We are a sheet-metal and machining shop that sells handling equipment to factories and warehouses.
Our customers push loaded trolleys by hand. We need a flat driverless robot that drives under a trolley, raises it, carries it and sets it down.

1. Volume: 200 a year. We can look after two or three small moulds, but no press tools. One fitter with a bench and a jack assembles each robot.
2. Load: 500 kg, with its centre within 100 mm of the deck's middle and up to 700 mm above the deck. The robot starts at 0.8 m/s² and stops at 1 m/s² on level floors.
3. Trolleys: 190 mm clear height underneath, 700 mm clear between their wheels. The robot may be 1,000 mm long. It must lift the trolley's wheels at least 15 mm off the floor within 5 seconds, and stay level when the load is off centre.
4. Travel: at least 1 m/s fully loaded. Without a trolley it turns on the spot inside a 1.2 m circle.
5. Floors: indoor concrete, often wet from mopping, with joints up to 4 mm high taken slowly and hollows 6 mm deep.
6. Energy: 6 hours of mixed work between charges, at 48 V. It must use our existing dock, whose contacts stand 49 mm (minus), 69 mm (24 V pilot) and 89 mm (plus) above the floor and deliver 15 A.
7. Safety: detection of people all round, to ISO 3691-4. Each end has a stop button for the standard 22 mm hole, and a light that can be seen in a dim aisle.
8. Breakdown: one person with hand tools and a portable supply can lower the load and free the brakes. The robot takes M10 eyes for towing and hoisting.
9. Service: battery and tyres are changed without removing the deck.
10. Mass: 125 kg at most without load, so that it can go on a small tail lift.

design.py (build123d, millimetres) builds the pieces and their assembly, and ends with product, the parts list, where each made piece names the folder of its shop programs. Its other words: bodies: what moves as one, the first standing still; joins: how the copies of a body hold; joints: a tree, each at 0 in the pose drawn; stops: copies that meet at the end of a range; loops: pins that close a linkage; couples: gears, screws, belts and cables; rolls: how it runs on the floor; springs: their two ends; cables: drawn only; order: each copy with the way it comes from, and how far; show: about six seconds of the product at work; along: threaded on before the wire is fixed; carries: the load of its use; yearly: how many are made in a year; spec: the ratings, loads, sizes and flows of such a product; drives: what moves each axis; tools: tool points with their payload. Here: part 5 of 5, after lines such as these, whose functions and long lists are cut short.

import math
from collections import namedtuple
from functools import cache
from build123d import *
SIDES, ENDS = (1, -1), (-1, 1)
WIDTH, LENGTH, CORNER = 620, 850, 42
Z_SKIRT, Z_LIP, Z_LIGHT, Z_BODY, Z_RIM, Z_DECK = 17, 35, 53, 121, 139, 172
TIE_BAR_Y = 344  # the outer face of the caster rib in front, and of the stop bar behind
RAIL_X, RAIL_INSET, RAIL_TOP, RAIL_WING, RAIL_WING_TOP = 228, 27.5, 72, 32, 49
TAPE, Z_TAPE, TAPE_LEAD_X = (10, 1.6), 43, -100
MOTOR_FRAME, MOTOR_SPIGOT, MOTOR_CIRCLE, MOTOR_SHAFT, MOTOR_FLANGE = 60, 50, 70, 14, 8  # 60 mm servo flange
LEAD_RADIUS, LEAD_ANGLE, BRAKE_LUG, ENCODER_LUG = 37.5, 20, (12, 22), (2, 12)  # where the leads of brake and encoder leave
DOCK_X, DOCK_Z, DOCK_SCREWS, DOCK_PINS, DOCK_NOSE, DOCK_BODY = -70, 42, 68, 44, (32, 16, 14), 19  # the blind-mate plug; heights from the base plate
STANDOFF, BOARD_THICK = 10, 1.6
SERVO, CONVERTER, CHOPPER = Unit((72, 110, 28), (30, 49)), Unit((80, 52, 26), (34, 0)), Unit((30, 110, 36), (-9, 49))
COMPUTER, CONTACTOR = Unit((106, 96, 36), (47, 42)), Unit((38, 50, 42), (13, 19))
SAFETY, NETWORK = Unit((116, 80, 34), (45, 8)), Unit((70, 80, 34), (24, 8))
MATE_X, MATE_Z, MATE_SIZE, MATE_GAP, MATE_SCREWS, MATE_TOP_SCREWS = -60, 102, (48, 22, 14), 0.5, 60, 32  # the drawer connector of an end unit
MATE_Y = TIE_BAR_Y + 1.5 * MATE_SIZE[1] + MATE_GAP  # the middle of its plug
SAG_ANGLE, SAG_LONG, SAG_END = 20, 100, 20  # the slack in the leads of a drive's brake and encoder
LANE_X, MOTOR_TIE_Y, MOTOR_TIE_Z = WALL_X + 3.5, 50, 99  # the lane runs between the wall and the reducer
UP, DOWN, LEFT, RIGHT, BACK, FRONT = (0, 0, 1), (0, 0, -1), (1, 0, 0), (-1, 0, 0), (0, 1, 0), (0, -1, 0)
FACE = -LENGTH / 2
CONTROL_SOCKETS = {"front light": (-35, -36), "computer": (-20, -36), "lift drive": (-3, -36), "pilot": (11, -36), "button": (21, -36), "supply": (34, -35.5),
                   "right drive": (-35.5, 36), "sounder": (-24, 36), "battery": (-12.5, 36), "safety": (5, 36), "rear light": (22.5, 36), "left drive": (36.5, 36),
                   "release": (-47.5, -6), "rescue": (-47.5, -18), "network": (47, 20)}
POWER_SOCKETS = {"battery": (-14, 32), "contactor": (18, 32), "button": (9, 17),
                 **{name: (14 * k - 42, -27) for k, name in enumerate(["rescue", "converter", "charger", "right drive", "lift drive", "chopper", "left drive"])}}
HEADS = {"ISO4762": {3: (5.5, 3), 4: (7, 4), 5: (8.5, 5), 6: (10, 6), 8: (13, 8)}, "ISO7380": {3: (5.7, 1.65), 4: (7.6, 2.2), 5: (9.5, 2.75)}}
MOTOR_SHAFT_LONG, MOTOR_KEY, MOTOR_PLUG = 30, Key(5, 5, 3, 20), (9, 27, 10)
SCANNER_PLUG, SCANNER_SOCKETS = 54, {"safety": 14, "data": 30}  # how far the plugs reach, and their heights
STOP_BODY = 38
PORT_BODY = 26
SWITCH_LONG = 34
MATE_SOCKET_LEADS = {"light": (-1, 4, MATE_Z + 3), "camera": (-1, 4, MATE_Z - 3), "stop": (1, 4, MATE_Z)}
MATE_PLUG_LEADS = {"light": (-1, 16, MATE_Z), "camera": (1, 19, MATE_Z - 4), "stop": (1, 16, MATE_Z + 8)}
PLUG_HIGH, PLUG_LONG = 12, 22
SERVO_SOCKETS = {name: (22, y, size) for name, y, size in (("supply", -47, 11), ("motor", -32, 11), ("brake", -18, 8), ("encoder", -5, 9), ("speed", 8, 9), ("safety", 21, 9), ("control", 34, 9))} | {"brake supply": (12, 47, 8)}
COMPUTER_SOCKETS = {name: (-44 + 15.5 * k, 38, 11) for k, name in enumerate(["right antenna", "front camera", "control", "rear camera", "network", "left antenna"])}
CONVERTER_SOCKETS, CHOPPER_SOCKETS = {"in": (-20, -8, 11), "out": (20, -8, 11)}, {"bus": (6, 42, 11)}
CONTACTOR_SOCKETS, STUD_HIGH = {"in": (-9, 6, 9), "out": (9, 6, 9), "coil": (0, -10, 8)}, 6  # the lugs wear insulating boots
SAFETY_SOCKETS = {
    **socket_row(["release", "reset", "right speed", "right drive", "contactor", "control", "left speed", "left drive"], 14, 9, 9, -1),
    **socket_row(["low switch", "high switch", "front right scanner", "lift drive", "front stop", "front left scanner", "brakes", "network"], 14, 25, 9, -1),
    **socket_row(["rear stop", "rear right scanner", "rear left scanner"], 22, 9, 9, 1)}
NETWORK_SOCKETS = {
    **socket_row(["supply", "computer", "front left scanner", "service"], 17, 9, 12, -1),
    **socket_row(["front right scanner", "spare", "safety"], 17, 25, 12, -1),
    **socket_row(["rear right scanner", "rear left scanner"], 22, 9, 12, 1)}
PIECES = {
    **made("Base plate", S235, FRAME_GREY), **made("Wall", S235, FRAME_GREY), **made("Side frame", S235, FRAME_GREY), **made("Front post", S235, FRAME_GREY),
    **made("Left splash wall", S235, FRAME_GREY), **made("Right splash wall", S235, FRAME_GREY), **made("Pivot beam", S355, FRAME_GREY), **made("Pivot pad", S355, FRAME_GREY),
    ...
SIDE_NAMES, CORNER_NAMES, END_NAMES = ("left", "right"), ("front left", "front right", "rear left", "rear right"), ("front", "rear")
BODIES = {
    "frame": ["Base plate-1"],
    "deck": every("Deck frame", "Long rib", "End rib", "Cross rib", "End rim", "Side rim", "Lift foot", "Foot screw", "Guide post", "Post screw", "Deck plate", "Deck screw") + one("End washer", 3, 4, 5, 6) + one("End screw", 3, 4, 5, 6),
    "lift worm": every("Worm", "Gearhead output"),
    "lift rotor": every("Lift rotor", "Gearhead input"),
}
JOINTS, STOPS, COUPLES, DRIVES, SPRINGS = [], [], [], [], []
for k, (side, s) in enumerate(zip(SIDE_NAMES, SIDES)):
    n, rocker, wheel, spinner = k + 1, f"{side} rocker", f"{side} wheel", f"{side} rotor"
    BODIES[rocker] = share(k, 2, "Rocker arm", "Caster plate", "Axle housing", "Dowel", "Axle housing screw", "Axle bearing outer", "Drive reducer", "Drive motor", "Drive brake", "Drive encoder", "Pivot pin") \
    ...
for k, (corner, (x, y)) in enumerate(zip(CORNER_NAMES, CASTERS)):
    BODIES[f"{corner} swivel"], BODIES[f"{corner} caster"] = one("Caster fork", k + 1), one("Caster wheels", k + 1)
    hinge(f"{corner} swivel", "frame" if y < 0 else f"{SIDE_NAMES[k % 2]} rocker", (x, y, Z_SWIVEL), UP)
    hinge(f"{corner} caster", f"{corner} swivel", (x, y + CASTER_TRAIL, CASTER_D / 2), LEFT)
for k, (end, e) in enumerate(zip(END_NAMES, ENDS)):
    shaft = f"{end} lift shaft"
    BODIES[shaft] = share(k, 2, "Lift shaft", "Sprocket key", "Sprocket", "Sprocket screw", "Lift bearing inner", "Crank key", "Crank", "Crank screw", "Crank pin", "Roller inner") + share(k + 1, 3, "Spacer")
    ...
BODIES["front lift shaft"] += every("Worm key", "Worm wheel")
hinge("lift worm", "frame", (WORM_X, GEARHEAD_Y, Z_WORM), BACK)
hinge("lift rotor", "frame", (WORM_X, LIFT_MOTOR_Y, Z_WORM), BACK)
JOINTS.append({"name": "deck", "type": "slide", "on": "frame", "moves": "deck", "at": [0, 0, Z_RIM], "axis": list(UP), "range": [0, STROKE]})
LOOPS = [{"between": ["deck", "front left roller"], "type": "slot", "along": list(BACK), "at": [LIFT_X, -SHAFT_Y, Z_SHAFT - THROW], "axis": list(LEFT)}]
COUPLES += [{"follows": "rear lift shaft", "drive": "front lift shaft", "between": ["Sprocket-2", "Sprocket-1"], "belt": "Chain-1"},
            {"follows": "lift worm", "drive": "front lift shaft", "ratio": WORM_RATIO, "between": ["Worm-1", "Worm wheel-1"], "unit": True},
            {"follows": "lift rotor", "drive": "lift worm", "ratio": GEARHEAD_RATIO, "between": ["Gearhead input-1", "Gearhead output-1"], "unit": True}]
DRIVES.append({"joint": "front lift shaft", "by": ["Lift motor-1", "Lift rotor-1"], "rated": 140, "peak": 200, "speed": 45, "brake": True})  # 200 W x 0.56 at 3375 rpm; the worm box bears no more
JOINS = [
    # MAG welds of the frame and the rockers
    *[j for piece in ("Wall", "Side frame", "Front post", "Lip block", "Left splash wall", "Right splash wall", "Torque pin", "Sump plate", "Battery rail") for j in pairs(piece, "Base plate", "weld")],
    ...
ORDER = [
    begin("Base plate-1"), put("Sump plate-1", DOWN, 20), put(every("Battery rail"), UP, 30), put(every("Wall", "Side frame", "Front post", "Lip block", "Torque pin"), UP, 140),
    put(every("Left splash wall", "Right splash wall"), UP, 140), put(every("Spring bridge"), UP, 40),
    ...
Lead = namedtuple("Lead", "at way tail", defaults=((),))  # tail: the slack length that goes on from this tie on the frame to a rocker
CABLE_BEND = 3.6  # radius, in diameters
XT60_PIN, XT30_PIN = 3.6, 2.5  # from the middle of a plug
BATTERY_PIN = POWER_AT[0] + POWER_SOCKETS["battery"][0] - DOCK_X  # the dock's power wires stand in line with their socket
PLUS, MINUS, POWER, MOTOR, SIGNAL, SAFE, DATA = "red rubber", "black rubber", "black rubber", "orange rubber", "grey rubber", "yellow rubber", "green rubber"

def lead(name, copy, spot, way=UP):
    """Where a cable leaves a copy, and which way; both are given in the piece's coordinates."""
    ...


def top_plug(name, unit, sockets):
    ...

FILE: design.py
def face_plug(name, unit, sockets):
    def plug(socket, pin=0):
        x, z, _, e = sockets[socket]
        return lead(name, 1, (x + pin, e * (unit.size[1] / 2 + PLUG_LONG), z), (0, e, 0))
    return plug


servo, computer = top_plug("Servo drive", SERVO, SERVO_SOCKETS), top_plug("Computer", COMPUTER, COMPUTER_SOCKETS)
converter, chopper = top_plug("Converter", CONVERTER, CONVERTER_SOCKETS), top_plug("Brake chopper", CHOPPER, CHOPPER_SOCKETS)
safety, network = face_plug("Safety controller", SAFETY, SAFETY_SOCKETS), face_plug("Network switch", NETWORK, NETWORK_SOCKETS)


def control(socket):
    return lead("Control board", 1, (*CONTROL_SOCKETS[socket], BOARD_THICK))


def power(socket, pin=0):
    x, y = POWER_SOCKETS[socket]
    return lead("Power board", 1, (x + pin, y, BOARD_THICK))


def battery(x):
    return lead("Battery plug", 1, (x, -DOCK_BODY, DOCK_Z), FRONT)


def stud(copy, socket, way):
    """A lug on a contactor's terminal."""
    x, y, d = CONTACTOR_SOCKETS[socket]
    return lead("Contactor", copy, Vector(x, y, CONTACTOR.size[2] + STUD_HIGH / 2) + Vector(way) * d / 2, way)


def bar(copy):
    return lead("Terminal screw", copy, (0, 0, HEADS["ISO4762"][4][1]))


def tail(name, copy, long, x=0):
    """The back of a round part that is drawn toward -z."""
    return lead(name, copy, (x, 0, -long), DOWN)


def scanner(copy, socket):
    """The socket that faces the robot's middle line."""
    way = Vector(-1, -1 if copy in (1, 4) else 1).normalized()
    return lead("Scanner", copy, way * SCANNER_PLUG + Vector(0, 0, SCANNER_SOCKETS[socket]), way)


def light(copy):
    return lead("Light strip", copy, (TAPE_LEAD_X, FACE + RAIL_INSET, 0), BACK)


def end_socket(copy, name):
    s, depth, z = MATE_SOCKET_LEADS[name]
    return lead("End socket", copy, (MATE_X + s * MATE_SIZE[0] / 2, depth - TIE_BAR_Y - MATE_SIZE[1], z), (s, 0, 0))


def end_plug(copy, name):
    s, depth, z = MATE_PLUG_LEADS[name]
    return lead("End plug", copy, (MATE_X + s * MATE_SIZE[0] / 2, MATE_SIZE[1] / 2 - MATE_Y - depth, z), (s, 0, 0))


def motor_plug(name, copy, s):
    return lead(name, copy, (MOTOR_FRAME / 2 + MOTOR_PLUG[2] / 2, s * 9, sum(MOTOR_PLUG[:2]) / 2), (0, s, 0))


def lug(name, copy):
    return lead(name, copy, (LEAD_RADIUS, 0, (BRAKE_LUG if "brake" in name else ENCODER_LUG)[0]), DOWN)


def rocker_motor(k):
    """The motor's lead swings in a free quarter turn."""
    s = SIDES[k]
    end = motor_plug("Drive motor", k + 1, -s)
    return Lead(Vector(s * LANE_X, MOTOR_TIE_Y, MOTOR_TIE_Z), Vector(FRONT), [(f"{SIDE_NAMES[k]} rocker", end.at, -end.way)])


def rocker_lug(name, k):
    """The leads of brake and encoder sag toward the rocker's pivot, where they move least."""
    end, body, slope = lug(name, k + 1), f"{SIDE_NAMES[k]} rocker", math.tan(math.radians(SAG_ANGLE))
    spot = lambda ahead, under: Vector(SIDES[k] * LANE_X if ahead > SAG_END else end.at.X, end.at.Y - ahead, end.at.Z - under)
    dip = SAG_END * slope / 2
    return Lead(spot(SAG_LONG + 2 * SAG_END, 0), Vector(FRONT), [("frame", spot(SAG_LONG + SAG_END, dip), Vector(0, 1, -slope)), (body, spot(SAG_END, dip), Vector(0, 1, slope)), (body, end.at, -end.way)])


def cable(d, finish, start, moves, end):
    """Each move leads to a corner, and names the coordinates that change; one without a number is that of the cable's end."""
    corners, r = [start.at], CABLE_BEND * d
    for move in moves.split():
        corner = dict(zip("xyz", corners[-1]))
        for word in move.split(","):
            corner[word[0]] = float(word[1:] or dict(zip("xyz", end.at))[word[0]])
        corners.append(Vector(*corner.values()))
    points = [(start.at, start.way)]
    for before, here, after in zip(corners, corners[1:], corners[2:] + [end.at]):
        a, b = (here - before).normalized(), (after - here).normalized()
        half = math.radians(a.get_angle(b)) / 2
        reach, crown = r * math.tan(half), here + (b - a).normalized() * (r / math.cos(half) - r)
        points += [(here - a * reach, a), *[(crown, a + b)] * (half > math.pi / 8), (here + b * reach, b)]
    through = [("frame", *p) for p in points + [(end.at, -end.way)]] + list(end.tail)
    return {"d": d, "finish": finish, "through": [[body, [round(v, 2) for v in at], [round(v, 3) for v in way.normalized()]] for body, at, way in through]}

# Supply rails
#   48 V  battery, 20 Ah, 50 A peak, with its own fuse -> blind-mate plug -> power board, on two 6 mm2 wires. Drawing the pack back off that plug isolates the robot.
#   48 V  main, 2.8 A: battery -> main relay on the power board -> converter and precharge resistor. The power button has three poles: one closes the battery's enable line,
#         one the relay's coil, and the control board reads the third. With the button off there is no 24 V and the bus is dead, on the dock and on the hand charger too.
#         If the control board is ever alive and reads the button off, the relay has stuck: it enables no drive, and sounds.
#   48 V  bus, 21 A rated: power board -> drive contactor (Contactor-2), whose coil needs the 24 V -> fuses 15, 15 and 10 A -> the three servo drives, on 2 x 1.5 mm2.
#         The brake chopper hangs on the bus behind a 15 A fuse. It burns what a full, cold or cut-off battery refuses: up to 17 A at 56.5 V, and 480 J in a loaded stop.
#   48 V  charging, 15 A: upper bar -> charging contactor (Contactor-1) -> 20 A fuse -> battery; the lower bar is the return. The dock itself feeds the contactor's coil,
#         with 24 V on the pilot bar. So the upper bar is dead away from the dock, and a robot that is flat or switched off still charges.
#   48 V  rescue, 5 A: two poles of the rescue socket -> 7.5 A fuse -> battery, for a hand charger.
#   24 V  4.7 A: main relay, 7.5 A fuse -> converter, 240 W -> control board -> four blade fuses:
#         2 A for the computer (1.1 A); 3 A for the drives' logic and the brakes (1.3 A); 3 A for the safety controller with scanners and drive contactor (1.4 A);
#         2 A for Ethernet switch, lights, sounder and the board itself (0.9 A).
#   24 V  brakes, 0.9 A: the drives' fuse -> the safety controller's brake output, which switches plus and minus and tests both -> each drive's brake supply terminals.
#   24 V  release, 0.6 A: from a safety output that is on only at standstill with the torque off, or from the other two poles of the rescue socket -> diodes -> key switch.
#         Three of its poles feed one release line each. The lines are looped through the safety controller, which reads each, and go on in the brake supply cables.
#   5 V and 3.3 V, 0.1 A: made on the control board for its own chips. The cameras take 5 V, 0.2 A each, from the computer's USB ports.
# Drivers and inputs
#   Left, right and lift motor (10, 10 and 5 A rated; limits 22, 22 and 7.5 A): Servo drive-1, -2 and -3, on the orange cables. The wheels get over 15 A only below 0.3 m/s.
#   Their spring brakes (24 V 0.3 A): each drive's brake output, on the grey cables. It can open its brake only while the safety controller gives it the brake supply.
#   The release input feeds that output through a diode, whether the drive is alive or not. The key opens the brakes of both wheels, or that of the lift; its fourth pole
#   tells the safety controller, which keeps the torque off. A release line that is live with the key off stops the robot on the other wheel's brake, and bars a new start.
#   Encoders: each drive's encoder input, on the green cables. The wheels' drives pass both channels on to the safety controller, on the speed cables.
#   Four scanners, two stop buttons, both lift switches and the reset button: inputs of the safety controller, on the yellow cables, which also bring the scanners' supply.
#   It picks the scanners' fields by speed, direction and the deck's place, and takes the wide ones unless the low switch is on and the high one off.
#   A stop button or a scanner gives a stop of category 1: the drives ramp down; then it takes away their torque and the brake supply, and drops the drive contactor.
#   If the speed doesn't fall along the ramp, it does so at once. After a stop button it waits for the reset.
#   The lift moves only while the scanners' fields round the robot are clear, which keeps hands out of the gap under the deck.
#   CAN runs from the control board to the computer, the battery, the safety controller and the drives.
#   Pilot bar: a 24 V input of the control board. Light strips and sounder: its low-side switches.
#   Cameras and antennas: the computer. Scanners, computer, safety controller and service socket: the Ethernet switch, on green cables. There is no fan.
# The leads of each end's light, camera and stop button pass its drawer connector; with an end off, the stop circuit is open.
# Cables pass the walls in the two ducts or round their ends, and the splash walls in grommets. They are bundled and tied to each other, to the shelf and to the bars;
# only the ties that relieve the moving leads are drawn
CABLES = [
    # 48 V
    cable(5, PLUS, battery(BATTERY_PIN + XT60_PIN), "y", power("battery", XT60_PIN)),
    cable(5, MINUS, battery(BATTERY_PIN - XT60_PIN), "y", power("battery", -XT60_PIN)),
    cable(5, PLUS, power("contactor", -XT60_PIN), "z y-119 z104 x z", stud(2, "in", BACK)),
    cable(5, PLUS, stud(2, "out", BACK), "y-111 z104 x y", power("contactor", XT60_PIN)),
    cable(6, POWER, power("left drive"), "z x2,y-91,z99 x218 x,y", servo("supply", 1)),
    cable(6, POWER, power("right drive"), "z99 x-115 x,y", servo("supply", 2)),
    cable(6, POWER, power("lift drive"), "z x,y-125,z85 y", servo("supply", 3)),
    cable(6, POWER, power("chopper"), "z75 y-297 x-9,z92 x3,y x", chopper("bus")),
    cable(5, POWER, power("converter"), "z66 y-238 x-18 y-353 x,y,z108", converter("in")),
    cable(5, POWER, power("rescue"), "z94 x-138,y-101 z y", tail("Rescue socket", 1, PORT_BODY, -3)),
    # charging
    cable(4, PLUS, bar(2), "x y-162,z", stud(1, "out", BACK)),
    cable(4, PLUS, stud(1, "in", BACK), "y-167 z97 y-114 x y", power("charger", XT30_PIN)),
    cable(4, MINUS, bar(6), "x262 z91 y-121 x6 z60 x y", power("charger", -XT30_PIN)),
    cable(3, SIGNAL, bar(3), "x275 x270,y,z", stud(1, "coil", LEFT)),
    cable(3, SIGNAL, stud(1, "coil", FRONT), "y-231 x263 y,z", bar(5)),
    cable(3, SIGNAL, bar(4), "x264 y-123 z101 x z67 y", control("pilot")),
    # 24 V and CAN
    cable(5, POWER, converter("out"), "z79 y-294 x-24 y x,z59", control("supply")),
    cable(5, POWER, control("computer"), "z85 y-252 x,y,z97", computer("control")),
    cable(5, POWER, control("safety"), "z106 y-7 x,z", safety("control")),
    cable(5, POWER, control("left drive"), "z91 x141 x,y,z71", servo("control", 1)),
    cable(5, POWER, control("right drive"), "z x-113,y-117,z91 x-207 x,y", servo("control", 2)),
    cable(5, POWER, control("lift drive"), "z81 x y", servo("control", 3)),
    cable(3.5, POWER, control("network"), "z78 x,y-105,z", network("supply")),
    cable(4, SIGNAL, control("battery"), "z y-84 x,y-61", battery(10)),
    cable(4, SIGNAL, control("front light"), "z58 x-100,z74 y z", end_socket(1, "light")),
    cable(4, SIGNAL, control("rear light"), "z73 y-109,z127 x-110 y273 x-54,z117 y335 x99 y,z", end_socket(2, "light")),
    cable(3, SIGNAL, control("button"), "z64 y-116 z91 x151 y,z", tail("Power button", 1, PORT_BODY, -3)),
    cable(3, SIGNAL, power("button"), "z108 y x258 z", tail("Power button", 1, PORT_BODY, 3)),
    cable(3, SIGNAL, control("sounder"), "z70 y-115,z95 x-246 y,z", tail("Sounder", 1, PORT_BODY)),
    cable(3.5, SIGNAL, control("release"), "z63 x-114,y-106 z102 x-233 y,z", tail("Release switch", 1, PORT_BODY, -3)),
    cable(3.5, SIGNAL, control("rescue"), "z49 x-115,y-122,z92 x-224 x-243,y,z", tail("Rescue socket", 1, PORT_BODY, 3)),
    # safety circuit
    cable(5, SAFE, safety("front left scanner"), "y-249 x-64 z78 y-367 x-44,z x185", scanner(1, "safety")),
    cable(5, SAFE, safety("front right scanner"), "y-158 z78 y x-90,z", scanner(2, "safety")),
    cable(5, SAFE, safety("rear left scanner"), "y258 x71 x141,y307,z y", scanner(3, "safety")),
    cable(5, SAFE, safety("rear right scanner"), "y258 x-88 x-141,y307,z y", scanner(4, "safety")),
    cable(4, SAFE, safety("front stop"), "y-247 z73 y x-12 z", end_socket(1, "stop")),
    cable(4, SAFE, safety("rear stop"), "y248 y256,z113 y x-54,z", end_socket(2, "stop")),
    cable(4, SAFE, safety("left drive"), "y-97 z99 x y,z71", servo("safety", 1)),
    cable(4, SAFE, safety("right drive"), "y-96 x-68,z105 x y,z88", servo("safety", 2)),
    cable(4, SAFE, safety("lift drive"), "y-203 z78 x,y", servo("safety", 3)),
    cable(4, SAFE, safety("left speed"), "y-102 z99 x y,z66", servo("speed", 1)),
    cable(4, SAFE, safety("right speed"), "y-82 x-87,z107 x z77 y", servo("speed", 2)),
    cable(3, SAFE, safety("brakes", 3), "y-107 z109 x z77 y,z72", servo("brake supply", 1)),
    cable(3, SAFE, safety("brakes", -3), "y-123 z104 x y-121,z91 y,z83", servo("brake supply", 2)),
    cable(3, SAFE, safety("brakes"), "y x,z134", servo("brake supply", 3)),
    cable(3, SAFE, safety("contactor"), "y-114 z107 x y-231 z", stud(2, "coil", FRONT)),
    cable(3, SAFE, safety("low switch"), "y-81 x-114,y-90 z106 x-178 z x", tail("Lift switch", 1, SWITCH_LONG)),
    cable(3, SAFE, safety("high switch"), "y-86 x-106 z107 x z", tail("Lift switch", 2, SWITCH_LONG)),
    cable(3, SAFE, safety("release"), "y-102 z106 x-260 y,z", tail("Release switch", 1, PORT_BODY, 3)),
    cable(3, SAFE, safety("reset"), "y-108 z107 x-227 y,z", tail("Reset button", 1, PORT_BODY)),
    # motors, brakes and encoders
    cable(6, MOTOR, servo("motor", 1), "z89 x155,y-114 y-79,z92 x,y-46 y30,z", rocker_motor(0)),
    cable(4, SIGNAL, servo("brake", 1), "z75 x150,y-66,z87 x,y-45,z", rocker_lug("Drive brake", 0)),
    cable(4, DATA, servo("encoder", 1), "z80 x151 y-51 x,z", rocker_lug("Drive encoder", 0)),
    cable(6, MOTOR, servo("motor", 2), "z89 x-147,y-68,z92 x,y-42 y30,z", rocker_motor(1)),
    cable(4, SIGNAL, servo("brake", 2), "z97 x,y-31,z", rocker_lug("Drive brake", 1)),
    cable(4, DATA, servo("encoder", 2), "z87 x,y-40 z", rocker_lug("Drive encoder", 1)),
    cable(6, MOTOR, servo("motor", 3), "z86 y-88 y,z", motor_plug("Lift motor", 1, -1)),
    cable(4, SIGNAL, servo("brake", 3), "z79 x-74,y-237 y-81 x-59,z94 x38 x,z", lug("Lift brake", 1)),
    cable(4, DATA, servo("encoder", 3), "z79 x-27,z85 y-54 x,z", lug("Lift encoder", 1)),
    # Ethernet, cameras and antennas
    cable(4.5, DATA, network("front left scanner"), "y-95 x69,z x207 y-318 x168,y", scanner(1, "data")),
    cable(4.5, DATA, network("front right scanner"), "y-49 x-8 z70 y-375 x-170 z", scanner(2, "data")),
    cable(4.5, DATA, network("rear left scanner"), "y254 y264,z113 y364 x175", scanner(3, "data")),
    cable(4.5, DATA, network("rear right scanner"), "y254 y264,z113 y x-177", scanner(4, "data")),
    cable(4.5, DATA, network("computer"), "y-114 x y-250 y,z79", computer("network")),
    cable(4.5, DATA, network("safety"), "y23 x33,z141 x,z", safety("network")),
    cable(4.5, DATA, network("service"), "y-83 z92 x156 y,z", tail("Service socket", 1, PORT_BODY)),
    cable(4, POWER, computer("front camera"), "z116 x-147 y-356 x-100,z x-88,y", end_socket(1, "camera")),
    cable(4, POWER, computer("rear camera"), "z76 x-56,y-272,z88 z131 x-110 y281 x-26 y285,z96 x141 y", end_socket(2, "camera")),
    cable(2.8, POWER, computer("left antenna"), "z80 y-295,z101 x y", tail("Antenna", 1, 4)),
    cable(2.8, POWER, computer("right antenna"), "z105 y-303 x y", tail("Antenna", 2, 4)),
    # inside the end units, from their plugs
    *[cable(4, SIGNAL, end_plug(n, "light"), "x z", light(n)) for n in (1, 2)],
    cable(4, POWER, end_plug(1, "camera"), "x-33 x,y", tail("Camera", 1, 5)),
    cable(4, POWER, end_plug(2, "camera"), "x33 x,y", tail("Camera", 2, 5)),
    cable(4, SAFE, end_plug(1, "stop"), "x124 x,y-372 z", tail("Stop button", 1, STOP_BODY)),
    cable(4, SAFE, end_plug(2, "stop"), "x-127 x,y372 z", tail("Stop button", 2, STOP_BODY)),
]

# Rated load, on a level floor: its centre within 100 mm of the deck's middle and up to 700 mm above it, with ramps of 0.8 m/s2 to start and 1 m/s2 to stop.
# The tyres carry 2.2 kN with the load centred and 1.8 kN with it forward, where a stop asks a friction of 0.35. The front casters stay down, empty and with the load behind.
# With the load centred it climbs a sill of 3 mm from rest (1.03 kN of the wheels' 1.2 kN, at a friction of 0.51). With the load off centre, and up to 5 mm, it takes sills at 0.3 m/s.
PAYLOAD_KG = 500
product = {
    "name": "Low-profile transport AMR",
    "yearly": 200,
    "pieces": PIECES,
    "bodies": BODIES,
    "joins": JOINS,
    "joints": JOINTS,
    "stops": STOPS,
    "couples": COUPLES,
    "loops": LOOPS,
    "springs": SPRINGS,
    "drives": DRIVES,
    "tools": [{"on": "Deck plate-1", "at": [0, 0, Z_DECK], "payload_kg": PAYLOAD_KG}],
    "carries": [{"on": ["Deck plate-1"], "newtons": round(PAYLOAD_KG * 9.81)}],
    "rolls": {"along": list(FRONT), "wheels": [[f"{side} wheel", f"Tyre-{k + 1}"] for k, side in enumerate(SIDE_NAMES)] + [[f"{corner} caster", f"Caster wheels-{k + 1}"] for k, corner in enumerate(CORNER_NAMES)]},
    "cables": CABLES,
    "order": ORDER,
    "show": [{"light": True, "seconds": 0.5}, {"move": {"roll": 400}, "seconds": 1.5}, {"move": {"front lift shaft": 180}, "seconds": 1.5},
             {"move": {"roll": 800}, "seconds": 1.5}, {"move": {"front lift shaft": 0}, "seconds": 1.5}],
    "spec": {"grams": 100000, "size": [WIDTH, None, Z_DECK], "volts": 48, "watts": 1100, "run_hours": 6},
}
